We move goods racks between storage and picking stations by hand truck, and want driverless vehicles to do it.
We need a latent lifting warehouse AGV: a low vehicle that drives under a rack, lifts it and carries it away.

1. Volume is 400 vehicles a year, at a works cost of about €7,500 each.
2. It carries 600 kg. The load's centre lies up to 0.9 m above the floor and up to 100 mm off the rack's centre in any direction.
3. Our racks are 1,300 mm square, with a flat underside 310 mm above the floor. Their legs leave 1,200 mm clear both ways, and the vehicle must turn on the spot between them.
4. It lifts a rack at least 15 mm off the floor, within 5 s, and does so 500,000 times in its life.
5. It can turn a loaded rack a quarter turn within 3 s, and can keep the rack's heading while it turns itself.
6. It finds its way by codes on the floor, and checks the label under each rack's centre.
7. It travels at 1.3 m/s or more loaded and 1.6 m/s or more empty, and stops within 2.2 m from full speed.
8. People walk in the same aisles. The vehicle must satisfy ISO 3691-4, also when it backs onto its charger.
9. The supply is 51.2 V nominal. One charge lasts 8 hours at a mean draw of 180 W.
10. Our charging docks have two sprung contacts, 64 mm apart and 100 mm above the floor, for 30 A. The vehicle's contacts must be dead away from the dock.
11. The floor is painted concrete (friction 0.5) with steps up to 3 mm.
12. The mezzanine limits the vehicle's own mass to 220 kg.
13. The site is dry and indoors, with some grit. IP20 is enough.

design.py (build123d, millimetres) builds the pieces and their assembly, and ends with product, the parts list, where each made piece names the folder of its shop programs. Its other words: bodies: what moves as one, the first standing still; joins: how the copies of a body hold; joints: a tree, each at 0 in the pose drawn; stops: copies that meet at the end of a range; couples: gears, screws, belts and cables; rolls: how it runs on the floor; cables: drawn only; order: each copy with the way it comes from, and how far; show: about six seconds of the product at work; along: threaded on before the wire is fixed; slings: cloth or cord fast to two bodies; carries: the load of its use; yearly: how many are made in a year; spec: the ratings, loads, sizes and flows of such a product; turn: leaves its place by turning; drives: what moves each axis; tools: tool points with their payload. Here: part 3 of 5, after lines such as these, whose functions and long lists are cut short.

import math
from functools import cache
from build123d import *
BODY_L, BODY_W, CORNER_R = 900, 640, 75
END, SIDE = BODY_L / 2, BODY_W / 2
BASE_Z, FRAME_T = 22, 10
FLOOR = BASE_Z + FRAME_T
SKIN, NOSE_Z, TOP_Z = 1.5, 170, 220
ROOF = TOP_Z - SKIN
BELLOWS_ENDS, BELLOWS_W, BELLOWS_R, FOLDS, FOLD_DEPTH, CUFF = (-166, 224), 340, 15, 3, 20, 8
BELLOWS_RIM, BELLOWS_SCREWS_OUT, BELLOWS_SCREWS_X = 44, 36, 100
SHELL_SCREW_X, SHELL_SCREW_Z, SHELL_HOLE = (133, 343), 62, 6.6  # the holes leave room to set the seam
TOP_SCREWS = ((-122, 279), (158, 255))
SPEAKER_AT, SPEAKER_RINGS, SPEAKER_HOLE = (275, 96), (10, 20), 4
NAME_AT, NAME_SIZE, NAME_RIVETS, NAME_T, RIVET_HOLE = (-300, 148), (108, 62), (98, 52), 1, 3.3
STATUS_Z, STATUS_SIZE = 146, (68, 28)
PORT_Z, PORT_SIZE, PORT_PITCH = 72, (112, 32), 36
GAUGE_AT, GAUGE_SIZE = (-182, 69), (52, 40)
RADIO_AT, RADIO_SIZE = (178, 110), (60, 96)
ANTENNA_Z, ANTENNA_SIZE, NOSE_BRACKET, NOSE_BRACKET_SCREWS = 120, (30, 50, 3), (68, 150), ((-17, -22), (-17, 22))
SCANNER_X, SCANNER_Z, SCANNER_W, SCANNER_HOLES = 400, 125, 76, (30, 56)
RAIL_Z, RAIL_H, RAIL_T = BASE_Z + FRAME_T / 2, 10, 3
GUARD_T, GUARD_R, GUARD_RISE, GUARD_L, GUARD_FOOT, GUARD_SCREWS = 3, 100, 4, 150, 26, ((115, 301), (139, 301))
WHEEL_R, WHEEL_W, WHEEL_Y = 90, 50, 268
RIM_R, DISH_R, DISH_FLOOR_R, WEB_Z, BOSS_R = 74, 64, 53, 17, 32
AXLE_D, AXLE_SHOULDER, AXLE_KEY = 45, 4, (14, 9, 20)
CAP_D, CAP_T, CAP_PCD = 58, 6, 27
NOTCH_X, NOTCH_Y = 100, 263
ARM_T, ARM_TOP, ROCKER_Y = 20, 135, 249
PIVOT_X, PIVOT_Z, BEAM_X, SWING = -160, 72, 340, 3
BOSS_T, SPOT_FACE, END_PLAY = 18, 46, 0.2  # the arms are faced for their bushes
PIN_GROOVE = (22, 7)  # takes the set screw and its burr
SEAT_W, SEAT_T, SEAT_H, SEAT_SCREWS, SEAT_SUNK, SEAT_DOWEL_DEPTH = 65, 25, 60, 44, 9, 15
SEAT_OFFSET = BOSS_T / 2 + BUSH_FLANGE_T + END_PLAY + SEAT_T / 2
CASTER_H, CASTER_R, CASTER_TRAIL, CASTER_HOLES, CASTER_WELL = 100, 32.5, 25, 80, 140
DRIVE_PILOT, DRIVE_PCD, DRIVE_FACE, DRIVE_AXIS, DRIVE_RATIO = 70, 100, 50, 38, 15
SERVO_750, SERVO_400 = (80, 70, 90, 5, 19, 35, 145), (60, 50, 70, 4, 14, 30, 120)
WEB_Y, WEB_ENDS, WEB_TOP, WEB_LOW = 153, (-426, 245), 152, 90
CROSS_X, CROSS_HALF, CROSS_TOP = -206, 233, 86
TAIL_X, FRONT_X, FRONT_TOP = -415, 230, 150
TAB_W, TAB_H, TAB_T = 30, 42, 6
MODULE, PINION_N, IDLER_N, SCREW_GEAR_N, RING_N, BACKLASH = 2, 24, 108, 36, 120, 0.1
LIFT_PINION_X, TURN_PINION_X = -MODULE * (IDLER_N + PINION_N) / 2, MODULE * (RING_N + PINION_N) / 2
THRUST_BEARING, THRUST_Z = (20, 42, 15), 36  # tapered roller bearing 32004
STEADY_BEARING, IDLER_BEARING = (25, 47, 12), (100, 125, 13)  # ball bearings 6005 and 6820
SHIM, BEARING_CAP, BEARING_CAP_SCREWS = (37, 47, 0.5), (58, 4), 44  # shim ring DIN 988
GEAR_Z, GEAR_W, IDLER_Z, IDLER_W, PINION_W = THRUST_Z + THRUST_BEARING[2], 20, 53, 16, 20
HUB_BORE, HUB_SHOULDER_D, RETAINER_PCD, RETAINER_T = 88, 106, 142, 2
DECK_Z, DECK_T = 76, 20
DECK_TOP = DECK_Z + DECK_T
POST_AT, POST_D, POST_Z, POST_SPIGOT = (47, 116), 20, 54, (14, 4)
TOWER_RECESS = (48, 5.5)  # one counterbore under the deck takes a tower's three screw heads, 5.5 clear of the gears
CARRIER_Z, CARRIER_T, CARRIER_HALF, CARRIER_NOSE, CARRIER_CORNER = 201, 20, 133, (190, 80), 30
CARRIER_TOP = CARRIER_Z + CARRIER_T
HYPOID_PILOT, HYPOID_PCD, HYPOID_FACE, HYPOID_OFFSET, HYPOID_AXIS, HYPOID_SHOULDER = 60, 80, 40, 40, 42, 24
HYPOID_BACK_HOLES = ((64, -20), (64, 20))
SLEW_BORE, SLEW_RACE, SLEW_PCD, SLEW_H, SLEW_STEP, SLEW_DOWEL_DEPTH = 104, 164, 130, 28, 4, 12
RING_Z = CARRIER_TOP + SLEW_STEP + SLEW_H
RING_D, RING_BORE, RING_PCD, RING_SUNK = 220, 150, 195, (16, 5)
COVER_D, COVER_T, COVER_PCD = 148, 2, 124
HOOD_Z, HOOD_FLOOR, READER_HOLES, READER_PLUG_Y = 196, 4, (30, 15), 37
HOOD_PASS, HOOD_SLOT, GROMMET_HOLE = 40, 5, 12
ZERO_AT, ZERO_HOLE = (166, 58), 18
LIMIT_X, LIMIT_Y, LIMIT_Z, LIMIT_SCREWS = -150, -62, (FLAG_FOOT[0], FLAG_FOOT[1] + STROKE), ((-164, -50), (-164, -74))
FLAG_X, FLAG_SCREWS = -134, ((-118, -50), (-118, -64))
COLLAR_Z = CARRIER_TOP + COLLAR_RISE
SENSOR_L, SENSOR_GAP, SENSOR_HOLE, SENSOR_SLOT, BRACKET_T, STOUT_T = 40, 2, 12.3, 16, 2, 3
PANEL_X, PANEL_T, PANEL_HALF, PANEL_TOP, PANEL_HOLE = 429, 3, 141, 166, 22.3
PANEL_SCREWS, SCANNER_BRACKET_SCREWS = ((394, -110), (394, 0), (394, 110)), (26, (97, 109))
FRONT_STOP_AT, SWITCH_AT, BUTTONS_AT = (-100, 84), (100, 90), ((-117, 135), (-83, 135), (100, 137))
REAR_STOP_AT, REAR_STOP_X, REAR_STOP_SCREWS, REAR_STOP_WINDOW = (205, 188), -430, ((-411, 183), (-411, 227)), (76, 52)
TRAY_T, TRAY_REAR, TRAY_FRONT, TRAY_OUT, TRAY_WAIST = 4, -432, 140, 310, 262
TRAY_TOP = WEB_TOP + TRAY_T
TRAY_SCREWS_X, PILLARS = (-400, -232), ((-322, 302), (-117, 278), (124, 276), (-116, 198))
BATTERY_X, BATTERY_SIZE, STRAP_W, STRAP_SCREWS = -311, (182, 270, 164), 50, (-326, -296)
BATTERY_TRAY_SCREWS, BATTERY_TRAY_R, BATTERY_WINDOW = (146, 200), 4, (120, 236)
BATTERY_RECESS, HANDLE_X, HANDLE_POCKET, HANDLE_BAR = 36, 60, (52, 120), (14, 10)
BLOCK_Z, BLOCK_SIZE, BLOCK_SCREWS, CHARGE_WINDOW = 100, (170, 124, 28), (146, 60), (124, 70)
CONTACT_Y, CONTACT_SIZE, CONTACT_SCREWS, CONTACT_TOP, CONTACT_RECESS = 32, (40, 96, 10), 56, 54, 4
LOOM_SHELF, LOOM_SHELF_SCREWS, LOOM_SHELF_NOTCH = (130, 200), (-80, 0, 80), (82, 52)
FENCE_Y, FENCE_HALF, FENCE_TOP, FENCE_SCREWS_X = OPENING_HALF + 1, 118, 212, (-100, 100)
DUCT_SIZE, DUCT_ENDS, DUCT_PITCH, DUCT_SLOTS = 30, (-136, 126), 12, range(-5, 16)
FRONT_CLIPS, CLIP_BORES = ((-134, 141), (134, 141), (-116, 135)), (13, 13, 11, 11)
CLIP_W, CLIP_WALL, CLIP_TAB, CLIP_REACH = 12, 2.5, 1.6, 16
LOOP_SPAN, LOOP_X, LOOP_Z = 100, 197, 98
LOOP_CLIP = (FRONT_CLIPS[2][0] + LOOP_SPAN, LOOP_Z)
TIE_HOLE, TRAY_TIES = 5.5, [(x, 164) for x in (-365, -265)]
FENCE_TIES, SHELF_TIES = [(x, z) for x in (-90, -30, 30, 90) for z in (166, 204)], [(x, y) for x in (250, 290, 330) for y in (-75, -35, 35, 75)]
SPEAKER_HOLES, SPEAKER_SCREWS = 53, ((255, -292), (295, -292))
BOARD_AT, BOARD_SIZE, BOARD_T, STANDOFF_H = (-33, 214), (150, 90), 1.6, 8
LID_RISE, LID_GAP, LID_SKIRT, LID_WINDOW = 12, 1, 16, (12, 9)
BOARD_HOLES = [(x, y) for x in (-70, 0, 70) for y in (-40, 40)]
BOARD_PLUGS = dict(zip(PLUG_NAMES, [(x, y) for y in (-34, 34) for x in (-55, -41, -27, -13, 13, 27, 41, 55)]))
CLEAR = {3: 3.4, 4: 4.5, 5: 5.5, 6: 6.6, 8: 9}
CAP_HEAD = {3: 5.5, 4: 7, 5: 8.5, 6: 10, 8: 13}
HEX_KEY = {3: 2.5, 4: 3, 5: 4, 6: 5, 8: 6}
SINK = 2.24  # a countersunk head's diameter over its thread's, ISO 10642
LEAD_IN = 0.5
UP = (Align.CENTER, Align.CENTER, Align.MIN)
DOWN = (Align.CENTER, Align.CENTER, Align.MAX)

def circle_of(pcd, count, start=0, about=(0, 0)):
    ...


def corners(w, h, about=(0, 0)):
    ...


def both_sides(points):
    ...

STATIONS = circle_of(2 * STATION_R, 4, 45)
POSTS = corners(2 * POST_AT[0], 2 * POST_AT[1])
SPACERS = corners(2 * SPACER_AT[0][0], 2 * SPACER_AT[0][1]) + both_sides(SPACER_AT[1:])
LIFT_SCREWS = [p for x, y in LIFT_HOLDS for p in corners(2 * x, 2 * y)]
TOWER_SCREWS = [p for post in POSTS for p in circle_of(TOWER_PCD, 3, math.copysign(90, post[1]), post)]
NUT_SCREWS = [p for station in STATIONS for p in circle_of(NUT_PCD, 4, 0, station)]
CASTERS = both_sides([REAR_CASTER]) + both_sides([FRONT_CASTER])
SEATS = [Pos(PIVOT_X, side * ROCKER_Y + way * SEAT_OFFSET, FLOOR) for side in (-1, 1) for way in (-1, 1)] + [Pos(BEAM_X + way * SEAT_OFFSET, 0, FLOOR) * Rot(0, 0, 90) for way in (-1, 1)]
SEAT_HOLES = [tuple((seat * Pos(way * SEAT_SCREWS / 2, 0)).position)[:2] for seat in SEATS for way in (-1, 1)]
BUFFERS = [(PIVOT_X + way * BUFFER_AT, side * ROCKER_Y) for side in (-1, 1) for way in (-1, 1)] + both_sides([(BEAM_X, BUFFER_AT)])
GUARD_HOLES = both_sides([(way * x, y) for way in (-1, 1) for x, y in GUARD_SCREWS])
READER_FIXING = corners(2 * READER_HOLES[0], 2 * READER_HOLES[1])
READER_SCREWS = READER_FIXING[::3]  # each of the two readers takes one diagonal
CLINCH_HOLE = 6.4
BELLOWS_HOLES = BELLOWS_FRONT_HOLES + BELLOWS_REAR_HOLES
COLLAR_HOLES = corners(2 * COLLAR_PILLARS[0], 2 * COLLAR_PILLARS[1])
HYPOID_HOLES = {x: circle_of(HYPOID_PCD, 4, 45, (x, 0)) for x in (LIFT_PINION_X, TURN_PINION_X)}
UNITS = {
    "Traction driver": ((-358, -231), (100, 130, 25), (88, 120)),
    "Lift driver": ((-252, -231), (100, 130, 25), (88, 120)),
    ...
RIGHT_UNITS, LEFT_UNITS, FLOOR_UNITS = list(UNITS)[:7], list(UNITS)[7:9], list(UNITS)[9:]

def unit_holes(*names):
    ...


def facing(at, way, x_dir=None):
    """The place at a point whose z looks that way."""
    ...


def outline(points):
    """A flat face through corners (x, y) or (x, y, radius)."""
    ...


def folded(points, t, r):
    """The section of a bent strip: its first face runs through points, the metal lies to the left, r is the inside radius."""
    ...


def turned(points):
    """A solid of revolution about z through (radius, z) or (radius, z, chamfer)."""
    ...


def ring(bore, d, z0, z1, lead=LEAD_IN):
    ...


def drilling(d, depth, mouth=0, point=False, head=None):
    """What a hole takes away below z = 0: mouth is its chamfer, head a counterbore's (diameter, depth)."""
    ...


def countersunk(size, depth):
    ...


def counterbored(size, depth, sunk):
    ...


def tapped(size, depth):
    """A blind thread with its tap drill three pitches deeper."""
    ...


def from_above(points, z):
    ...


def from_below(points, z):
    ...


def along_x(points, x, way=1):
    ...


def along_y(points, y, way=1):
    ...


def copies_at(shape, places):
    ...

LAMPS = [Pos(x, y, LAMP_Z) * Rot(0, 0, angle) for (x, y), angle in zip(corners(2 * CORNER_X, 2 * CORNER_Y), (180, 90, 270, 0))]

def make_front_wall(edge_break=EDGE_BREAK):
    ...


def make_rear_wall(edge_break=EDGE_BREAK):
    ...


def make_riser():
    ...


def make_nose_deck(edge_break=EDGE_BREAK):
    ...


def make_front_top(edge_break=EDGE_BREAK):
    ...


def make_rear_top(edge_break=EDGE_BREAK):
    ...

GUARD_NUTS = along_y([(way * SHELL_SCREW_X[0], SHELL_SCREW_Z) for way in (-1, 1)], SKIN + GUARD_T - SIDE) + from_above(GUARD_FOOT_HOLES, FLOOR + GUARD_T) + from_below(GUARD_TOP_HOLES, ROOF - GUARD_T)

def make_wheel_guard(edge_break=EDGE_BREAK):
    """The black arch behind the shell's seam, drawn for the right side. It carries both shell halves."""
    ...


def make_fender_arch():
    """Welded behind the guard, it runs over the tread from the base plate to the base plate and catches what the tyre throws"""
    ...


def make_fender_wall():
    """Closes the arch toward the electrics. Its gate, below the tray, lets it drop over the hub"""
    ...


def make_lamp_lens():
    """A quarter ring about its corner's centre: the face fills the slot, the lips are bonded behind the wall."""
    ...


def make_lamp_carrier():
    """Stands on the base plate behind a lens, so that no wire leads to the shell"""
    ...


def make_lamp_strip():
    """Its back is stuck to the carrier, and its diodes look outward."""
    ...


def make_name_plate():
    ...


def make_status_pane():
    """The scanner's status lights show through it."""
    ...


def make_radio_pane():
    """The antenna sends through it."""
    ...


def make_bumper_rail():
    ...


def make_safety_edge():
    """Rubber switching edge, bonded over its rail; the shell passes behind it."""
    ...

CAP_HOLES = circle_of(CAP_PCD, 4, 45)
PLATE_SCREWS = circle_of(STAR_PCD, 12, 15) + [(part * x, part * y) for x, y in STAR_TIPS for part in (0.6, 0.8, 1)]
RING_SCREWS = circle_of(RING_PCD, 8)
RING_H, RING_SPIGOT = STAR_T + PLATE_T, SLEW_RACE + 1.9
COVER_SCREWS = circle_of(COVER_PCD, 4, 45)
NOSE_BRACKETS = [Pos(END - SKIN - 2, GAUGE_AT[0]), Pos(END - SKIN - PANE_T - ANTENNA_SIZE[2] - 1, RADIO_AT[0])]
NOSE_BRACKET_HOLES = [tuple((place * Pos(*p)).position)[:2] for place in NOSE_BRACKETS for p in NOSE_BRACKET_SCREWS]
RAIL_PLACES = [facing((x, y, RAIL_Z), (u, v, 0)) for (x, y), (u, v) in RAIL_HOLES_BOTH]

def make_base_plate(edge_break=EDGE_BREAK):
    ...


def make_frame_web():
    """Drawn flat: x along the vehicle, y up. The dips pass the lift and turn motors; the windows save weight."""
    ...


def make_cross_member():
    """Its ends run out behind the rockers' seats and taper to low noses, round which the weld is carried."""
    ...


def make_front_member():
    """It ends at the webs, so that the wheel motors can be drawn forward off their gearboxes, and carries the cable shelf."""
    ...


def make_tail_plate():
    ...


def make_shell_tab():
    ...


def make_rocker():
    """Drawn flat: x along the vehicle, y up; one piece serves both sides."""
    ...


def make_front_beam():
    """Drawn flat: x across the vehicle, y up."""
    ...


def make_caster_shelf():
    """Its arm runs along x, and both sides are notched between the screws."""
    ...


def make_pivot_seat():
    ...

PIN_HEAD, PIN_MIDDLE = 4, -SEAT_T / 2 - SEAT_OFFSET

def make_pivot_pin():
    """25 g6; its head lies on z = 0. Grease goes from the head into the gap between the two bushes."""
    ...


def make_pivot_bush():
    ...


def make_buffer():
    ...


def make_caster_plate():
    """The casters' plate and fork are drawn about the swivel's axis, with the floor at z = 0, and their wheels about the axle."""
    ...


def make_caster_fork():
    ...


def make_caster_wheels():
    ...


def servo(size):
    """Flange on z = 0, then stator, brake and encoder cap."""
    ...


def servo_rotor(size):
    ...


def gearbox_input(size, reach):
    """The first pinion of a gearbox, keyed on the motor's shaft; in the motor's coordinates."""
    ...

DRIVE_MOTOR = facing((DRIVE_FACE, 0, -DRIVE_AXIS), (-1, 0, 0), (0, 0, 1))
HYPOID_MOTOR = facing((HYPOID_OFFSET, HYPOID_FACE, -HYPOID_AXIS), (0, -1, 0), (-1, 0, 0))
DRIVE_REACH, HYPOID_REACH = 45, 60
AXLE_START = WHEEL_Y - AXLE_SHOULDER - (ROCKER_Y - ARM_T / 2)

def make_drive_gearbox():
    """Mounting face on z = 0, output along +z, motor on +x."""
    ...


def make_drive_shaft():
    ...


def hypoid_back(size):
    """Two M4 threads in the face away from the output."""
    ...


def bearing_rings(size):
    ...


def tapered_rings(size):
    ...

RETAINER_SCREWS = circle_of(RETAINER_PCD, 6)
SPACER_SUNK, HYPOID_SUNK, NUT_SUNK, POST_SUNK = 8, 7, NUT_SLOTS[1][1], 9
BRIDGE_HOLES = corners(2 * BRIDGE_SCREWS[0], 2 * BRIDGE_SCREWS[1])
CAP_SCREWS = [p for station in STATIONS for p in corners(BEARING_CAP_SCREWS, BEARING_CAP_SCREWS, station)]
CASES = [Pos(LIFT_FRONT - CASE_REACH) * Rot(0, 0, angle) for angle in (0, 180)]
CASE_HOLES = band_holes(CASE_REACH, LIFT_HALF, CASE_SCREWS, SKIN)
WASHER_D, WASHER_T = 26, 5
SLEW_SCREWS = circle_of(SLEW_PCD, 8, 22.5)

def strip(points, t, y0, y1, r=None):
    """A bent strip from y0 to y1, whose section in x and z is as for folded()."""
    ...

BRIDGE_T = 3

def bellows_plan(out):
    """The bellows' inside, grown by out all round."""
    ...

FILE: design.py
@cache
def make_bellows():
    """Coated cloth, folded up: it opens from 14.5 to 76.5 of the 120 that its folds give, and keeps hands and grit out of the lift."""
    foot, creases = TOP_Z + SKIN, 2 * FOLDS
    with BuildPart() as bellows:
        for out, mode in ((CUFF, Mode.ADD), (0, Mode.SUBTRACT)):
            loft([Pos(0, 0, foot + (COLLAR_Z - foot) * k / creases) * bellows_plan(out + k % 2 * FOLD_DEPTH) for k in range(creases + 1)], ruled=True, mode=mode)
    return bellows.part


@cache
def make_bellows_frame():
    """Holds the lower cuff on the roof. Unscrewed and pushed up with the lift raised, it lets a grease gun in."""
    with BuildPart() as frame:
        with BuildSketch(Plane.XY.offset(TOP_Z)):
            add(bellows_plan(BELLOWS_RIM))
            add(bellows_plan(0), mode=Mode.SUBTRACT)
            with Locations(*BELLOWS_HOLES):
                Circle(SHELL_HOLE / 2, mode=Mode.SUBTRACT)
        extrude(amount=SKIN)
    return frame.part


LOOP_TOP = CARRIER_Z - HYPOID_AXIS - SERVO_400[0] / 2
LOOP_SCREWS = [(TURN_PINION_X + x, y) for x, y in HYPOID_BACK_HOLES]


@cache
def make_loop_bracket():
    """Hangs under the turn gearbox, and turns the moving clip so that the cables leave it straight down."""
    x, y = LOOP_SCREWS[1]
    with BuildPart() as bracket:
        add(strip([(x + 8, LOOP_TOP), (LOOP_X, LOOP_TOP), (LOOP_X, LOOP_Z - 8)], STOUT_T, LOOP_CLIP[0] - CLIP_REACH - 8, y + 8))
        add(copies_at(drilling(CLEAR[4], STOUT_T), from_above(LOOP_SCREWS, LOOP_TOP)) + copies_at(drilling(4, STOUT_T), along_x([LOOP_CLIP], LOOP_X, -1)), mode=Mode.SUBTRACT)
    return bracket.part


@cache
def make_nose_bracket():
    """One holds the gauge and one the antenna; its face lies on x = 0."""
    width, top = NOSE_BRACKET
    with BuildPart() as bracket:
        add(strip([(NOSE_BRACKET_SCREWS[0][0] - 8, FLOOR), (0, FLOOR), (0, top)], SKIN, -width / 2, width / 2))
        with BuildSketch(Plane.YZ):
            with Locations((0, GAUGE_AT[1])):
                RectangleRounded(*GAUGE_SIZE, 1)
            with Locations((0, ANTENNA_Z)):
                Circle(6)
        extrude(amount=-SKIN, mode=Mode.SUBTRACT)
        add(copies_at(drilling(CLEAR[4], SKIN), from_below(NOSE_BRACKET_SCREWS, FLOOR)), mode=Mode.SUBTRACT)
    return bracket.part


LOOM_SHELF_HOLES = [(FRONT_X, y) for y in LOOM_SHELF_SCREWS]
NIPPLE_ELBOW = 6


@cache
def make_cable_shelf():
    """Carries the nose's cables over the rocking beam. Its notch leaves the scanner's plugs room to be turned and drawn off, and lets a grease gun reach the beam's nipple."""
    rear, half, (depth, width) = FRONT_X - FRAME_T / 2, LOOM_SHELF[1] / 2, LOOM_SHELF_NOTCH
    front = rear + LOOM_SHELF[0]
    left = [(front - depth, width / 2, 6), (front, width / 2, 4), (front, half, 4), (rear, half, 4)]
    with BuildPart() as shelf:
        with BuildSketch(Plane.XY.offset(FRONT_TOP)):
            add(outline(left + [(x, -y, r) for x, y, r in left[::-1]]))
            for d, points in ((CLEAR[4], LOOM_SHELF_HOLES), (TIE_HOLE, SHELF_TIES)):
                with Locations(*points):
                    Circle(d / 2, mode=Mode.SUBTRACT)
        extrude(amount=BRACKET_T)
    return shelf.part


FENCE_HOLES = [(x, WEB_Y) for x in FENCE_SCREWS_X]


@cache
def make_cable_fence():
    """Drawn for the left side. It walls the loom and the units off from the lift's opening, and the loom is tied to its back."""
    with BuildPart() as fence:
        extrude(Plane.YZ * folded([(TRAY_IN, TRAY_TOP), (FENCE_Y + SKIN, TRAY_TOP), (FENCE_Y + SKIN, FENCE_TOP)], SKIN, SKIN), FENCE_HALF, both=True)
        add(copies_at(drilling(CLEAR[5], SKIN), from_below(FENCE_HOLES, TRAY_TOP)) + copies_at(drilling(TIE_HOLE, SKIN), along_y(FENCE_TIES, FENCE_Y, -1)), mode=Mode.SUBTRACT)
    return fence.part


PANEL_BACK = PANEL_X - PANEL_T
PORTS = [(k * PORT_PITCH, PORT_Z) for k in (-1, 0, 1)]
PANEL_DEVICES = [FRONT_STOP_AT, SWITCH_AT, *BUTTONS_AT, *PORTS]
SCANNER_BRACKET_HOLES = [(side * SCANNER_BRACKET_SCREWS[0], z) for side in (-1, 1) for z in SCANNER_BRACKET_SCREWS[1]]


@cache
def make_control_panel():
    """The back of the nose's recesses, with a cheek on each side and a foot."""
    front, foot = END - SKIN - 1.5, PANEL_HALF - 14
    with BuildPart() as panel:
        extrude(Plane.XY.offset(FLOOR + 12) * folded([(front, PANEL_HALF), (PANEL_BACK, PANEL_HALF), (PANEL_BACK, -PANEL_HALF), (front, -PANEL_HALF)], PANEL_T, PANEL_T), PANEL_TOP - FLOOR - 12)
        add(strip([(PANEL_SCREWS[0][0] - 9, FLOOR), (PANEL_X, FLOOR), (PANEL_X, FLOOR + 12)], PANEL_T, -foot, foot))
        with BuildSketch(Plane.YZ.offset(PANEL_BACK)):
            with Locations(*PANEL_DEVICES):
                Circle(PANEL_HOLE / 2)
            with Locations(*SCANNER_BRACKET_HOLES):
                Circle(CLEAR[3] / 2)
            with Locations((0, SCANNER_Z - 5)):
                RectangleRounded(SCANNER_W + 8, 100, 4, align=(Align.CENTER, Align.MIN))
        extrude(amount=PANEL_T, mode=Mode.SUBTRACT)
        add(copies_at(drilling(CLEAR[5], PANEL_T), from_below(PANEL_SCREWS, FLOOR)), mode=Mode.SUBTRACT)
    return panel.part


SCANNER_SCREWS = corners(*SCANNER_HOLES, (SCANNER_X, 0))


@cache
def make_scanner_bracket():
    with BuildPart() as bracket:
        add(strip([(PANEL_BACK, SCANNER_BRACKET_SCREWS[1][0] - 7), (PANEL_BACK, SCANNER_Z), (SCANNER_X - SCANNER_W / 2, SCANNER_Z)], STOUT_T, -SCANNER_W / 2, SCANNER_W / 2))
        add(copies_at(drilling(3, STOUT_T), along_x(SCANNER_BRACKET_HOLES, PANEL_BACK)) + copies_at(drilling(CLEAR[3], STOUT_T), from_above(SCANNER_SCREWS, SCANNER_Z)), mode=Mode.SUBTRACT)
    return bracket.part


@cache
def make_stop_bracket():
    y, z = REAR_STOP_AT
    with BuildPart() as bracket:
        add(strip([(REAR_STOP_X, z + 22), (REAR_STOP_X, TRAY_TOP), (REAR_STOP_SCREWS[0][0] + 8, TRAY_TOP)], PANEL_T, y - 30, y + 30))
        add(copies_at(drilling(PANEL_HOLE, PANEL_T), along_x([REAR_STOP_AT], REAR_STOP_X, -1)) + copies_at(drilling(CLEAR[4], PANEL_T), from_below(REAR_STOP_SCREWS, TRAY_TOP)), mode=Mode.SUBTRACT)
    return bracket.part


SPEAKER_Y = -SIDE + 6
SPEAKER_FIXING = corners(SPEAKER_HOLES, SPEAKER_HOLES, SPEAKER_AT)


@cache
def make_speaker_bracket():
    x, z = SPEAKER_AT
    with BuildPart() as bracket:
        extrude(Plane.YZ.offset(x) * folded([(SPEAKER_Y, z + 35), (SPEAKER_Y, FLOOR), (SPEAKER_SCREWS[0][1] + 9, FLOOR)], STOUT_T, STOUT_T), 35, both=True)
        add(copies_at(drilling(52, STOUT_T), along_y([SPEAKER_AT], SPEAKER_Y, -1)) + copies_at(drilling(3, STOUT_T), along_y(SPEAKER_FIXING, SPEAKER_Y, -1))
            + copies_at(drilling(CLEAR[5], STOUT_T), from_below(SPEAKER_SCREWS, FLOOR)), mode=Mode.SUBTRACT)
    return bracket.part


TRAY_IN = WEB_Y - FRAME_T / 2 - 2
BOARD_SCREWS = [(BOARD_AT[0] + x, BOARD_AT[1] + y) for x, y in BOARD_HOLES]
TRAY_HOLES = [(x, WEB_Y) for x in TRAY_SCREWS_X] + list(PILLARS)
STRAP_HOLES = [(x, WEB_Y) for x in STRAP_SCREWS]


def tray(side, dip, threads):
    """It lies on a web and four pillars, and is drawn in beside the wheel."""
    edge = [(TRAY_REAR, TRAY_IN, 3), *dip, (TRAY_FRONT, TRAY_IN, 3), (TRAY_FRONT, 288, 5), (NOTCH_X + 6, 288, 5), (NOTCH_X + 6, TRAY_WAIST, 5), (-NOTCH_X - 8, TRAY_WAIST, 5), (-NOTCH_X - 8, 290, 5),
            (-GUARD_L - 8, 290), (-GUARD_L - 28, TRAY_OUT), (TRAY_REAR, TRAY_OUT, 50)]
    with BuildPart() as part:
        with BuildSketch(Plane.XY.offset(WEB_TOP)):
            add(outline([(p[0], side * p[1], *p[2:]) for p in edge]))
            with Locations(*[(x, side * y) for x, y in TRAY_HOLES + STRAP_HOLES + FENCE_HOLES + TRAY_TIES]):
                Circle(CLEAR[5] / 2, mode=Mode.SUBTRACT)
            for d, points in threads:
                with Locations(*points):
                    Circle(d / 2, mode=Mode.SUBTRACT)
        extrude(amount=TRAY_T)
    return part.part


@cache
def make_power_tray():
    return tray(-1, [], [(4, unit_holes(*RIGHT_UNITS))])


@cache
def make_signal_tray():
    """Its dip is deep enough to draw the lift motor off its gearbox."""
    return tray(1, [(-218, TRAY_IN, 3), (-218, 226, 5), (-126, 226, 5), (-126, TRAY_IN, 3)], [(4, unit_holes(*LEFT_UNITS) + list(REAR_STOP_SCREWS)), (3, BOARD_SCREWS)])


BATTERY_Z = FLOOR + 3
BATTERY_TOP = BATTERY_Z + BATTERY_SIZE[2]
FOAM_T, FOAM_SQUEEZE = 10, 3.2
STRAP_Z = BATTERY_TOP + FOAM_T - FOAM_SQUEEZE


@cache
def make_battery_tray():
    """Four lips locate the pack; drawn about the pack's centre."""
    t, (x, y) = BATTERY_Z - FLOOR, (v / 2 + 4 for v in BATTERY_SIZE[:2])
    with BuildPart() as part:
        add(strip([(-x, 30), (-x, 0), (x, 0), (x, 30)], t, 22 - y, y - 22, BATTERY_TRAY_R))
        add(strip([(-y, 30), (-y, 0), (y, 0), (y, 30)], t, 22 - x, x - 22, BATTERY_TRAY_R), rotation=(0, 0, 90))
        add(copies_at(countersunk(4, t), from_above(corners(*BATTERY_TRAY_SCREWS), t)), mode=Mode.SUBTRACT)
    return part.part


@cache
def make_battery_strap():
    leg, toe = BATTERY_SIZE[1] / 2 + 1, WEB_Y + 9
    with BuildPart() as strap:
        extrude(Plane.YZ.offset(BATTERY_X) * folded([(-toe, TRAY_TOP), (-leg, TRAY_TOP), (-leg, STRAP_Z), (leg, STRAP_Z), (leg, TRAY_TOP), (toe, TRAY_TOP)], BRACKET_T, BRACKET_T), STRAP_W / 2, both=True)
        add(copies_at(drilling(CLEAR[5], BRACKET_T), from_below(both_sides(STRAP_HOLES), TRAY_TOP)), mode=Mode.SUBTRACT)
    return strap.part


@cache
def make_battery_pad():
    with BuildPart() as pad:
        with BuildSketch():
            RectangleRounded(STRAP_W - 4, BATTERY_SIZE[1] - 30, 4)
        extrude(amount=FOAM_T)
    return pad.part

CONTACT_HOLES = corners(2 * CONTACT_Y, CONTACT_SCREWS)
CONTACT_FLOOR = BLOCK_SIZE[2] - CONTACT_RECESS - CONTACT_SIZE[2]


@cache
def make_charge_block():
    """Its ribs stand proud of the contacts along their whole length, and hold the steel wall off them."""
    with BuildPart() as block:
        Box(*BLOCK_SIZE, align=UP)
        with Locations((-CONTACT_Y, 0, CONTACT_FLOOR), (CONTACT_Y, 0, CONTACT_FLOOR)):
            Box(CONTACT_SIZE[0] + 0.3, 2 * BLOCK_SIZE[1], BLOCK_SIZE[2], align=UP, mode=Mode.SUBTRACT)
        add(copies_at(counterbored(5, BLOCK_SIZE[2], 12), from_above(corners(*BLOCK_SCREWS), BLOCK_SIZE[2])) + copies_at(drilling(5, CONTACT_FLOOR), from_above(CONTACT_HOLES, CONTACT_FLOOR)), mode=Mode.SUBTRACT)
    return block.part


@cache
def make_charge_contact():
    """A screw in its upper end takes its cable's lug."""
    w, length, t = CONTACT_SIZE
    with BuildPart() as contact:
        with Locations((0, CONTACT_TOP - length / 2)):
            Box(w, length, t, align=UP)
        add(copies_at(countersunk(5, t), from_above([(0, -CONTACT_SCREWS / 2), (0, CONTACT_SCREWS / 2)], t)) + [facing((0, CONTACT_TOP, t / 2), (0, 1, 0)) * tapped(5, 11)], mode=Mode.SUBTRACT)
    return contact.part


@cache
def make_io_board():
    with BuildPart() as board:
        with BuildSketch():
            RectangleRounded(*BOARD_SIZE, 3)
            with Locations(*BOARD_HOLES):
                Circle(3.2 / 2, mode=Mode.SUBTRACT)
        extrude(amount=BOARD_T)
    return board.part


@cache
def make_board_lid():
    """Clear, so that the board's light shows. Its skirts reach below the board, and each plug has a window of its own, all of one size. Its top's underside lies on z = 0."""
    (x, y), low, relief = (v / 2 + LID_GAP + SKIN for v in BOARD_SIZE), SKIN - LID_SKIRT, 2.5 * SKIN
    with BuildPart() as lid:
        add(strip([(x, low), (x, SKIN), (-x, SKIN), (-x, low)], SKIN, relief - y, y - relief))
        add(strip([(y, low), (y, SKIN), (-y, SKIN), (-y, low)], SKIN, relief - x, x - relief), rotation=(0, 0, 90))
        with BuildSketch():
            with Locations(*BOARD_PLUGS.values()):
                RectangleRounded(*LID_WINDOW, 1)
            with Locations(*BOARD_HOLES):
                Circle(CLEAR[3] / 2)
        extrude(amount=SKIN, mode=Mode.SUBTRACT)
    return lid.part



# Each unit's keyed, angled plugs and covered terminals, which turn toward their cables: number, columns, spacing and diameter
SOCKETS = {"Traction driver": (11, 4, 26, 38, 13), "Lift driver": (12, 4, 26, 38, 13), "Converter": (7, 4, 22, 32, 10), "Fuse": (5, 2, 20, 21, 13), "Drive contactor": (3, 2, 24, 32, 13),
           "Charge contactor": (3, 2, 24, 32, 13), "Minus bar": (5, 1, 0, 14, 12), "Computer": (10, 5, 24, 50, 12), "Safety controller": (12, 4, 22, 22, 9), "Inertial unit": (1, 1, 0, 0, 10),
           "Brake resistor": (3, 3, 24, 0, 12)}
PLUG_H, PLUG_AXIS, UNIT_FLANGE = 16, 10, 4


def unit_sockets(name):
    count, columns, dx, dy, _ = SOCKETS[name]
    rows = math.ceil(count / columns)
    return [((k % columns - (columns - 1) / 2) * dx, ((rows - 1) / 2 - k // columns) * dy) for k in range(count)]


@cache
def make_unit(name):
    """A cased unit with a mounting flange at each end and its plugs on top."""
    _, (w, length, h), holes = UNITS[name]
    with BuildPart() as unit:
        with BuildSketch():
            RectangleRounded(w, length, 3)
            with Locations(*set(corners(*holes))):
                Circle(CLEAR[4] / 2, mode=Mode.SUBTRACT)
        extrude(amount=UNIT_FLANGE)
        with BuildSketch():
            RectangleRounded(w, holes[1] - 11, 2)
        extrude(amount=h)
        with BuildSketch(Plane.XY.offset(h)):
            with Locations(*unit_sockets(name)):
                Circle(SOCKETS[name][4] / 2)
        extrude(amount=PLUG_H)
    return unit.part


BATTERY_PLUGS, BATTERY_PLUG_D, BATTERY_LEDGE = [(x, -112) for x in (40, 60, 80)], 14, BATTERY_SIZE[2] - BATTERY_RECESS


@cache
def make_battery():
    """Two handles lie in its lid. Its plugs stand in a recess at one corner, and pulling them isolates the vehicle."""
    length, width, height = BATTERY_SIZE
    with BuildPart() as pack:
        Box(*BATTERY_SIZE, align=UP)
        fillet(pack.edges(), 4)
        with BuildSketch(Plane.XY.offset(height)):
            with Locations((-HANDLE_X, 0), (HANDLE_X, 0)):
                RectangleRounded(*HANDLE_POCKET, 6)
            with Locations((length / 2, -width / 2)):
                RectangleRounded(126, 100, 6)
        extrude(amount=-BATTERY_RECESS, mode=Mode.SUBTRACT)
        with BuildSketch(Plane.XZ):
            with Locations(*[(way * (HANDLE_X + 11), height - HANDLE_BAR[1] / 2 - 1) for way in (-1, 1)]):
                RectangleRounded(*HANDLE_BAR, 4)
        extrude(amount=HANDLE_POCKET[1] / 2 + 1, both=True)
        add(copies_at(ring(0, BATTERY_PLUG_D, -1, PLUG_H), from_above(BATTERY_PLUGS, BATTERY_LEDGE)))
    return pack.part


@cache
def make_cable_duct():
    """Drawn about the line of its two screws. The upper limit switch's lead comes in by one of its slots; its lid is left out"""
    with BuildPart() as duct:
        with Locations((0, sum(DUCT_ENDS) / 2, 0)):
            Box(DUCT_SIZE, DUCT_ENDS[1] - DUCT_ENDS[0], DUCT_SIZE, align=UP)
        with Locations((0, 0, SKIN)):
            Box(DUCT_SIZE - 2 * SKIN, BODY_W, DUCT_SIZE, align=UP, mode=Mode.SUBTRACT)
        with Locations(*[(0, LIMIT_Y + k * DUCT_PITCH, SKIN) for k in DUCT_SLOTS]):
            Box(2 * DUCT_SIZE, DUCT_PITCH / 2, DUCT_SIZE, align=UP, mode=Mode.SUBTRACT)
        add(copies_at(drilling(CLEAR[4], SKIN), from_below([(0, y) for _, y in HYPOID_BACK_HOLES], 0)), mode=Mode.SUBTRACT)
    return duct.part


READER_SOCKET = (0, 22.6, 16)


@cache
def make_code_reader():
    """Camera with its ring light; its lead is moulded on, and has its plug at the computer."""
    with BuildPart() as reader:
        with BuildSketch():
            RectangleRounded(2 * READER_HOLES[0] + 12, 44, 4)
            with Locations(*READER_FIXING):
                Circle(CLEAR[3] / 2, mode=Mode.SUBTRACT)
        extrude(amount=3)
        with BuildSketch():
            RectangleRounded(44, 44, 4)
        extrude(amount=24)
        add([ring(24, 42, 23, 27), ring(0, 15, 23, 30), facing(READER_SOCKET, (0, 1, 0)) * ring(0, 9, -3, 0)])
    return reader.part


DEVICE_L = 30


def barrel(head):
    """A 22 mm panel device: its head stands on z = 0, the threaded barrel and the contacts lie behind the panel."""
    return turned([(0, -DEVICE_L), (9.5, -DEVICE_L, LEAD_IN), (9.5, -12), (11, -12), (11, 0), *head])


@cache
def make_push_button():
    return barrel([(14, 0), (14, 16, 1), (11, 16), (11, 19, 1), (0, 19)])


@cache
def make_service_socket():
    return barrel([(13.5, 0), (13.5, 18, 1.5), (0, 18)])


@cache
def make_switch_body():
    return barrel([(20, 0), (20, 6, 1), (6.03, 6), (6.03, -6), (0, -6)])


@cache
def make_stop_cap():
    return turned([(0, -5), (6, -5), (6, 9), (20, 11), (20, 18, 2), (12, 21.5), (0, 22.5)])


@cache
def make_switch_knob():
    with BuildPart() as knob:
        add(turned([(0, -5), (6, -5), (6, 6.1), (18, 6.1), (18, 12, 1), (0, 12)]))
        with BuildSketch(Plane.XY.offset(11)):
            SlotOverall(40, 10, rotation=90)
        extrude(amount=12)
    return knob.part


def thin_nut(d, flats, h):
    with BuildPart() as nut:
        with BuildSketch():
            RegularPolygon(flats / 2, 6, major_radius=False)
            Circle(d / 2, mode=Mode.SUBTRACT)
        extrude(amount=h)
    return nut.part


@cache
def make_proximity_switch():
    """M12 x 1; its sensing face is z = 0."""
    return ring(0, 12, -SENSOR_L, 0)


@cache
def make_gauge():
    """It snaps into its bracket, whose face is z = 0."""
    with BuildPart() as gauge:
        Box(GAUGE_SIZE[0] + 5, GAUGE_SIZE[1] + 5, 1.5, align=UP)
        with BuildSketch():
            RectangleRounded(GAUGE_SIZE[0] - 0.6, GAUGE_SIZE[1] - 0.6, 2)
        extrude(amount=-16)
        with Locations((0, 0, -SKIN)):
            Box(GAUGE_SIZE[0] + 1.4, 10, 2, align=DOWN)
        with Locations((0, 0, 1.5)):
            Box(GAUGE_SIZE[0] - 8, GAUGE_SIZE[1] - 8, 0.6, align=DOWN, mode=Mode.SUBTRACT)
    return gauge.part


@cache
def make_antenna():
    with BuildPart() as antenna:
        Box(*ANTENNA_SIZE, align=UP)
    return antenna.part


@cache
def make_speaker():
    with BuildPart() as speaker:
        with BuildSketch():
            RectangleRounded(66, 66, 6)
            with Locations(*corners(SPEAKER_HOLES, SPEAKER_HOLES)):
                Circle(CLEAR[3] / 2, mode=Mode.SUBTRACT)
        extrude(amount=3)
        add(turned([(0, 2), (28, 2), (28, 6), (17, 16), (17, 26, 1), (0, 26)]))
        add(turned([(0, 0), (24, 0), (8, 9), (0, 7)]), mode=Mode.SUBTRACT)
    return speaker.part


@cache
def make_cable_clip(bore):
    """Rubber-lined P-clip, with its screw on the z axis and the cables along y."""
    with BuildPart() as clip:
        with BuildSketch(Plane.XZ):
            with Locations((-6, 0)):
                Rectangle(CLIP_REACH + 6, CLIP_TAB, align=Align.MIN)
            with Locations((CLIP_REACH, bore / 2 + CLIP_WALL)):
                Circle(bore / 2 + CLIP_WALL)
                Circle(bore / 2, mode=Mode.SUBTRACT)
        extrude(amount=CLIP_W / 2, both=True)
        add(Pos(0, 0, CLIP_TAB) * drilling(CLEAR[4], CLIP_TAB), mode=Mode.SUBTRACT)
    return clip.part


@cache
def make_grommet():
    """Slit, so that it goes round the lead once that lies in its hole."""
    r = GROMMET_HOLE / 2
    return turned([(2.1, -3), (r - 0.5, -3), (r + 0.8, 0), (r, 0), (r, HOOD_FLOOR), (r + 1.5, HOOD_FLOOR), (r + 1.5, HOOD_FLOOR + 2, 1), (2.1, HOOD_FLOOR + 2)])


# ---------------------------------------------------------------- fasteners

@cache
def make_screw(standard, d, length):
    r, key = d / 2, HEX_KEY[d]
    tip = [(0, -length), (r, -length, 0.1 * d)]
    if standard == "ISO4762":
        top, head = d, [(r, 0), (CAP_HEAD[d] / 2, 0), (CAP_HEAD[d] / 2, d, 0.08 * d)]
    elif standard == "ISO7380":
        top, key = 0.55 * d, 0.62 * d
        head = [(r, 0), (0.95 * d, 0), (0.95 * d, 0.08 * d), (0.86 * d, 0.22 * d), (0.66 * d, 0.42 * d), (0.39 * d, top)]
    elif standard == "ISO10642":
        top, key, head = 0, 0.62 * d, [(r, -0.62 * d), (SINK * r, 0)]
    else:
        top, key, head = 0, r, [(r, 0)]
    with BuildPart() as screw:
        add(turned(tip + head + [(0, top)]))
        with BuildSketch(Plane.XY.offset(top)):
            RegularPolygon(key / 2, 6, major_radius=False)
        extrude(amount=-(0.55 if standard in ("ISO4762", "ISO4026") else 0.38) * d, mode=Mode.SUBTRACT)
    return screw.part


def pillar(d, flats, length, stud):
    """Hexagon spacer with a stud below and a thread above."""
    with BuildPart() as part:
        with BuildSketch():
            RegularPolygon(flats / 2, 6, major_radius=False)
        extrude(amount=length)
        add(ring(0, d, -stud, 1, 0.3))
        add(Pos(0, 0, length) * drilling(d, min(2.4 * d, length - 2)), mode=Mode.SUBTRACT)
    return part.part


@cache
def make_nipple(angled=False):
    """DIN 71412 A, or C with its head along x; M6."""
    head = turned([(0, 2), (2.4, 2), (2.4, 5.5), (3.25, 7), (3.25, 8), (1.5, 10), (0, 10)])
    with BuildPart() as nipple:
        with BuildSketch():
            Rectangle(9, 9) if angled else RegularPolygon(7 / 2, 6, major_radius=False)
        extrude(amount=NIPPLE_ELBOW + 4.5 if angled else 3)
        add([ring(0, 6, -5.5, 1), facing((2, 0, NIPPLE_ELBOW), (1, 0, 0)) * head if angled else head])
    return nipple.part


@cache
def make_clinch_nut():
    return turned([(2.5, -0.9), (CLINCH_HOLE / 2, -0.9), (CLINCH_HOLE / 2, 0), (4.35, 0), (4.35, 2), (2.5, 2)])


@cache
def make_rivet():
    grip = NAME_T + SKIN
    return turned([(0, -grip - 1.8), (1.6, -grip - 1.25), (2.62, -grip), (1.5, -grip), (1.5, 0), (2.62, 0), (1.6, 1.25), (0, 1.8)])


# ---------------------------------------------------------------- places

HERE = Location()
TURNED_ROUND = Rot(0, 0, 180)
SIDES = (-1, 1)  # right, left


def upright(y, t):
    """For a plate drawn flat that stands along the vehicle about y."""
    return Pos(0, y + t / 2, 0) * Rot(90, 0, 0)


def across(x, t):
    """For a plate drawn flat that stands across the vehicle about x."""
    return facing((x - t / 2, 0, 0), (1, 0, 0), (0, 1, 0))


def within(places, inner):
    return [place * p for place in places for p in inner]


DRIVES = [Pos(0, side * (ROCKER_Y - ARM_T / 2), WHEEL_R) * Rot(-90 * side, 0, 0) for side in SIDES]
AXLES = within(DRIVES, [Rot(0, 0, 45)])
WHEELS = within(AXLES, [Pos(0, 0, AXLE_START + AXLE_SHOULDER)])
LIFT_BOX, TURN_BOX = Pos(LIFT_PINION_X, 0, DECK_TOP) * Rot(0, 180, 0), Pos(TURN_PINION_X, 0, CARRIER_Z)
PINION_SHAFTS = within([LIFT_BOX, TURN_BOX], [Rot(0, 0, 180 / PINION_N)])
BIG_MOTORS = [DRIVES[0] * DRIVE_MOTOR, DRIVES[1] * DRIVE_MOTOR * TURNED_ROUND, LIFT_BOX * HYPOID_MOTOR]  # all with their sockets up
TURN_MOTOR = TURN_BOX * HYPOID_MOTOR
PIVOTS = [facing((PIVOT_X, side * ROCKER_Y, PIVOT_Z), (0, side, 0)) for side in SIDES] + [facing((BEAM_X, 0, PIVOT_Z), (-1, 0, 0), (0, 0, 1))]
PIN_NIPPLES = within(PIVOTS, [Pos(0, 0, PIN_HEAD - PIN_MIDDLE)])
CASTER_PLACES = from_above(CASTERS, 0)
SCREW_PLACES = [Pos(x, y) * Rot(0, 0, 45 + 90 * k) for k, (x, y) in enumerate(STATIONS)]
NUT_PLACES = [Pos(x, y, CARRIER_Z) * Rot(0, 0, angle) for (x, y), angle in zip(STATIONS, (45, 90, 225, 270))]  # with their nipples toward the sides
READERS = [Pos(0, 0, HOOD_Z + HOOD_FLOOR), Pos(0, 0, HOOD_Z - BRIDGE_T) * Rot(180, 0, 0)]
NAME_PLACE = along_y([NAME_AT], -SIDE, -1)[0]
SPEAKER_PLACE = along_y([SPEAKER_AT], SPEAKER_Y + STOUT_T)[0]
BLOCK_PLACE = along_x([(0, BLOCK_Z)], TAIL_X - FRAME_T / 2, -1)[0]
CONTACTS = within([BLOCK_PLACE], [Pos(side * CONTACT_Y, 0, CONTACT_FLOOR) for side in SIDES])
STOPS = along_x([FRONT_STOP_AT], PANEL_X) + along_x([REAR_STOP_AT], REAR_STOP_X, -1)
SWITCH_PLACE = along_x([SWITCH_AT], PANEL_X)[0]
BUTTONS = along_x(BUTTONS_AT, PANEL_X)
PANEL_NUTS = within(along_x(PANEL_DEVICES, PANEL_X) + STOPS[1:], [Pos(0, 0, -PANEL_T - 4)])
ZERO_FACE = RING_Z - SENSOR_GAP
SENSORS = along_x([(LIMIT_Y, z) for z in LIMIT_Z], FLAG_X - SENSOR_GAP) + from_above([ZERO_AT], ZERO_FACE)
SENSOR_NUTS = [p for z in LIMIT_Z for x in (LIMIT_X - 4, LIMIT_X + BRACKET_T) for p in along_x([(LIMIT_Y, z)], x)] + from_above([ZERO_AT], CARRIER_TOP)
END_WASHERS = from_below(POSTS, POST_Z) + within(PINION_SHAFTS, [Pos(0, 0, HYPOID_SHOULDER + PINION_W)])
BOARD_Z = TRAY_TOP + STANDOFF_H
LID_Z = BOARD_Z + BOARD_T + LID_RISE
# The wheels' clips lie level. The carrier's two stand upright: the fixed one on the front member, the moving one on its bracket.
CLIPS = [facing((FRONT_X + FRAME_T / 2, *at), (1, 0, 0), (0, 0, 1)) for at in FRONT_CLIPS[:2]] + along_x(FRONT_CLIPS[2:], FRONT_X - FRAME_T / 2, -1) + along_x([LOOP_CLIP], LOOP_X, -1)
DUCT_PLACE = Pos(LIFT_PINION_X - HYPOID_BACK_HOLES[0][0], 0, DECK_TOP + HYPOID_AXIS + SERVO_750[0] / 2)
GAUGE_PLACE, ANTENNA_PLACE = (place * along_x([(0, z)], 0)[0] for place, z in zip(NOSE_BRACKETS, (GAUGE_AT[1], ANTENNA_Z)))
CHARGE_PORT, *DATA_PORTS = along_x(PORTS, PANEL_X)
UNIT_PLACES = {name: Pos(*at, FLOOR if name in FLOOR_UNITS else TRAY_TOP) for name, (at, _, _) in UNITS.items()}


def motor_screws(motors, size):
    return within(motors, from_below(circle_of(size[2], 4, 45), -8))


# name: standard, thread, length, places
# All go in with medium threadlocker, which lets go with a key and is not listed among the joins
SCREWS = {
    "Seat screw": ("ISO4762", 8, 60, from_above(SEAT_HOLES, FLOOR + SEAT_H - SEAT_SUNK)),
    "Pin set screw": ("ISO4026", 6, 8, within(SEATS, [Pos(0, 0, PIVOT_Z - FLOOR + PIN_GROOVE[0] / 2 + 8)])),
    "Caster screw": ("ISO4762", 8, 16, within(CASTER_PLACES, from_below(corners(CASTER_HOLES, CASTER_HOLES), CASTER_H - 6))),
    "Gearbox screw": ("ISO7380", 8, 30, within(DRIVES, from_above(circle_of(DRIVE_PCD, 4, 45), ARM_T))),
    "Motor screw": ("ISO4762", 5, 16, motor_screws(BIG_MOTORS, SERVO_750)),
    "Turn motor screw": ("ISO4762", 4, 16, motor_screws([TURN_MOTOR], SERVO_400)),
    "Wheel screw": ("ISO4762", 8, 20, within(WHEELS, from_above(CAP_HOLES, WEB_Z + CAP_T))),  # drawn crosswise to 8 N m only: the cap springs over the shaft's end
    "Lift base screw": ("ISO10642", 8, 25, from_below(LIFT_SCREWS, BASE_Z)),
    "Retainer screw": ("ISO7380", 4, 10, from_below(RETAINER_SCREWS, IDLER_Z - RETAINER_T)),
    "Deck screw": ("ISO4762", 8, 55, from_above(SPACERS, DECK_TOP - SPACER_SUNK)),
    "Cap screw": ("ISO4762", 4, 12, from_above(CAP_SCREWS, DECK_TOP + BEARING_CAP[1])),
    "Case screw": ("ISO7380", 4, 8, within(CASES, CASE_HOLES)),
    "Tower screw": ("ISO4762", 5, 25, from_below(TOWER_SCREWS, DECK_Z + TOWER_RECESS[1])),
    "Hypoid screw": ("ISO4762", 6, 25, from_below(HYPOID_HOLES[LIFT_PINION_X], DECK_Z + HYPOID_SUNK) + from_above(HYPOID_HOLES[TURN_PINION_X], CARRIER_TOP - HYPOID_SUNK)),
    "End screw": ("ISO10642", 6, 16, within(END_WASHERS, [Pos(0, 0, WASHER_T)])),
    "Nut screw": ("ISO7380", 5, 20, from_above(NUT_SCREWS, CARRIER_TOP - NUT_SUNK)),
    "Post screw": ("ISO4762", 8, 25, from_above(POSTS, CARRIER_TOP - POST_SUNK)),
    "Slewing screw": ("ISO4762", 8, 35, from_above(SLEW_SCREWS, CARRIER_TOP + SLEW_H - 9)),
    "Cover screw": ("ISO7380", 3, 8, from_above(COVER_SCREWS, CARRIER_TOP + SLEW_H + COVER_T)),
    "Ring screw": ("ISO7380", 8, 30, from_above(RING_SCREWS, RING_Z + RING_H - RING_SUNK[1])),
    "Plate screw": ("ISO10642", 6, 18, from_below(PLATE_SCREWS, RING_Z)),
    "Bridge screw": ("ISO4762", 4, 12, from_above(BRIDGE_HOLES, DECK_TOP + BRIDGE_T)),
    "Limit bracket screw": ("ISO4762", 4, 10, from_above(LIMIT_SCREWS, DECK_TOP + BRACKET_T)),
    "Flag screw": ("ISO4762", 4, 10, from_below(FLAG_SCREWS, CARRIER_Z - BRACKET_T)),
    "Collar screw": ("ISO7380", 4, 8, from_above(COLLAR_HOLES, COLLAR_Z + SKIN)),
    "Bellows screw": ("ISO7380", 5, 8, from_above(BELLOWS_HOLES, TOP_Z + SKIN)),
    "Loop bracket screw": ("ISO4762", 4, 8, from_below(LOOP_SCREWS, LOOP_TOP - STOUT_T)),
    "Upper reader screw": ("ISO4762", 3, 10, within(READERS[:1], from_above(READER_SCREWS, 3))),
    "Lower reader screw": ("ISO4762", 3, 6, within(READERS[1:], from_above(READER_SCREWS, 3))),
    "Panel screw": ("ISO4762", 5, 10, from_above(PANEL_SCREWS, FLOOR + PANEL_T)),
    "Scanner bracket screw": ("ISO7380", 3, 6, along_x(SCANNER_BRACKET_HOLES, PANEL_X)),
    "Scanner screw": ("ISO4762", 3, 8, from_below(SCANNER_SCREWS, SCANNER_Z - STOUT_T)),
    "Speaker bracket screw": ("ISO4762", 5, 10, from_above(SPEAKER_SCREWS, FLOOR + STOUT_T)),
    "Speaker screw": ("ISO4762", 3, 6, along_y(SPEAKER_FIXING, SPEAKER_Y + STOUT_T + 3)),
    "Block screw": ("ISO4762", 5, 25, within([BLOCK_PLACE], from_above(corners(*BLOCK_SCREWS), BLOCK_SIZE[2] - 12))),
    "Contact screw": ("ISO10642", 5, 20, within([BLOCK_PLACE], from_above(CONTACT_HOLES, BLOCK_SIZE[2] - CONTACT_RECESS))),
    "Terminal screw": ("ISO4762", 5, 10, within(CONTACTS, [facing((0, CONTACT_TOP, CONTACT_SIZE[2] / 2), (0, 1, 0))])),
    "Battery tray screw": ("ISO10642", 4, 10, from_above(corners(*BATTERY_TRAY_SCREWS, (BATTERY_X, 0)), BATTERY_Z)),
    "Strap screw": ("ISO4762", 5, 14, from_above(both_sides(STRAP_HOLES), TRAY_TOP + BRACKET_T)),
    "Tray screw": ("ISO4762", 5, 12, from_above(both_sides(TRAY_HOLES), TRAY_TOP)),
    "Unit screw": ("ISO4762", 4, 8, from_above(unit_holes(*RIGHT_UNITS, *LEFT_UNITS), TRAY_TOP + UNIT_FLANGE)),
    "Inertial unit screw": ("ISO4762", 4, 10, from_above(unit_holes("Inertial unit"), FLOOR + UNIT_FLANGE)),
    "Resistor screw": ("ISO4762", 4, 10, from_above(unit_holes("Brake resistor"), FLOOR + UNIT_FLANGE)),
    "Nose bracket screw": ("ISO4762", 4, 8, from_above(NOSE_BRACKET_HOLES, FLOOR + SKIN)),
    "Shelf screw": ("ISO7380", 4, 10, from_above(LOOM_SHELF_HOLES, FRONT_TOP + BRACKET_T)),
    "Fence screw": ("ISO4762", 5, 14, from_above(both_sides(FENCE_HOLES), TRAY_TOP + SKIN)),
    "Duct screw": ("ISO7380", 4, 8, within([LIFT_BOX], within(hypoid_back(SERVO_750), [Pos(0, 0, SKIN)]))),
    "Stop bracket screw": ("ISO4762", 4, 8, from_above(REAR_STOP_SCREWS, TRAY_TOP + PANEL_T)),
    "Board screw": ("ISO4762", 3, 6, from_above(BOARD_SCREWS, LID_Z + SKIN)),
    "Clip screw": ("ISO4762", 4, 8, within(CLIPS, [Pos(0, 0, CLIP_TAB)])),
    "Guard screw": ("ISO10642", 5, 16, from_below(GUARD_HOLES, BASE_Z)),
    "Side screw": ("ISO7380", 5, 8, [p for side in SIDES for p in along_y([(way * x, SHELL_SCREW_Z) for way in SIDES for x in SHELL_SCREW_X], side * SIDE, side)]),
    "Top screw": ("ISO7380", 5, 8, from_above(both_sides(TOP_SCREWS), TOP_Z)),
    "Rail screw": ("ISO10642", 3, 10, within(RAIL_PLACES, [Pos(0, 0, RAIL_T)])),
}


def screws(name):
    return copies_at(make_screw(*SCREWS[name][:3]), SCREWS[name][3])


if __name__ == "__main__":
    thrust_cone, thrust_cup = tapered_rings(THRUST_BEARING)
    steady_inner, steady_outer = bearing_rings(STEADY_BEARING)
    idler_inner, idler_outer = bearing_rings(IDLER_BEARING)
    assembly = Compound(children=[
        HERE * make_base_plate(),  # Base plate-1
        *copies_at(make_frame_web(), [upright(side * WEB_Y, FRAME_T) for side in SIDES]),  # Frame web
        across(CROSS_X, FRAME_T) * make_cross_member(),  # Cross member-1
        across(FRONT_X, FRAME_T) * make_front_member(),  # Front member-1
        across(TAIL_X, FRAME_T) * make_tail_plate(),  # Tail plate-1
        *copies_at(make_shell_tab(), [Pos(x, 0, FLOOR) * upright(y, TAB_T) for x, y in corners(2 * SHELL_SCREW_X[1], BODY_W - 2 * SKIN - TAB_T)]),  # Shell tab
        HERE * make_front_wall(),  # Front wall-1
        HERE * make_nose_deck(),  # Nose deck-1
        HERE * make_riser(),  # Riser-1
        HERE * make_front_top(),  # Front top-1
        HERE * make_rear_wall(),  # Rear wall-1
        HERE * make_rear_top(),  # Rear top-1
        *copies_at(make_wheel_guard(), [HERE, TURNED_ROUND]),  # Wheel guard
        *copies_at(make_fender_arch(), [HERE, TURNED_ROUND]),  # Fender arch
        *copies_at(make_fender_wall(), [HERE, TURNED_ROUND]),  # Fender wall
        *copies_at(make_clinch_nut(), within([HERE, TURNED_ROUND], GUARD_NUTS) + from_below(BELLOWS_HOLES, ROOF)),  # Clinch nut
        *copies_at(make_lamp_lens(), LAMPS),  # Lamp lens
        *copies_at(make_lamp_carrier(), LAMPS),  # Lamp carrier
        *copies_at(make_lamp_strip(), LAMPS),  # Lamp strip
        NAME_PLACE * make_name_plate(),  # Name plate-1
        *copies_at(make_rivet(), within([NAME_PLACE], from_above(corners(*NAME_RIVETS), NAME_T))),  # Rivet

        along_x([(0, STATUS_Z)], END - SKIN, -1)[0] * make_status_pane(),  # Status pane-1
        along_x([RADIO_AT], END - SKIN, -1)[0] * make_radio_pane(),  # Radio pane-1
        *copies_at(make_nose_bracket(), NOSE_BRACKETS),  # Nose bracket
        ANTENNA_PLACE * make_antenna(),  # Antenna-1
        GAUGE_PLACE * make_gauge(),  # Battery gauge-1
        *copies_at(make_bumper_rail(), [HERE, TURNED_ROUND]),  # Bumper rail
        *copies_at(make_safety_edge(), [HERE, TURNED_ROUND]),  # Safety edge
        *copies_at(make_rocker(), [upright(side * ROCKER_Y, ARM_T) for side in SIDES]),  # Rocker
        across(BEAM_X, ARM_T) * make_front_beam(),  # Front beam-1
        *copies_at(make_caster_shelf(), [Pos(x, y, CASTER_H) * Rot(0, 0, 90 * (x > 0)) for x, y in CASTERS]),  # Caster shelf
        *copies_at(make_caster_plate(), CASTER_PLACES),  # Caster plate
        *copies_at(make_caster_fork(), CASTER_PLACES),  # Caster fork
        *copies_at(make_caster_wheels(), within(CASTER_PLACES, [Pos(-CASTER_TRAIL, 0, CASTER_R) * Rot(90, 0, 0)])),  # Caster wheels
        *copies_at(make_pivot_seat(), SEATS),  # Pivot seat
        *copies_at(make_pivot_pin(), within(PIVOTS, [Pos(0, 0, SEAT_OFFSET + SEAT_T / 2)])),  # Pivot pin
        *copies_at(make_pivot_bush(), within(PIVOTS, [Pos(0, 0, BOSS_T / 2), Pos(0, 0, -BOSS_T / 2) * Rot(180, 0, 0)])),  # Pivot bush
        *copies_at(make_buffer(), from_above(BUFFERS, FLOOR)),  # Buffer
        *copies_at(make_drive_gearbox(), DRIVES),  # Drive gearbox
        *copies_at(gearbox_input(SERVO_750, DRIVE_REACH), BIG_MOTORS[:2]),  # Drive input
        *copies_at(make_drive_shaft(), AXLES),  # Drive shaft
        *copies_at(servo(SERVO_750), BIG_MOTORS),  # Servo stator
        *copies_at(servo_rotor(SERVO_750), BIG_MOTORS),  # Servo rotor
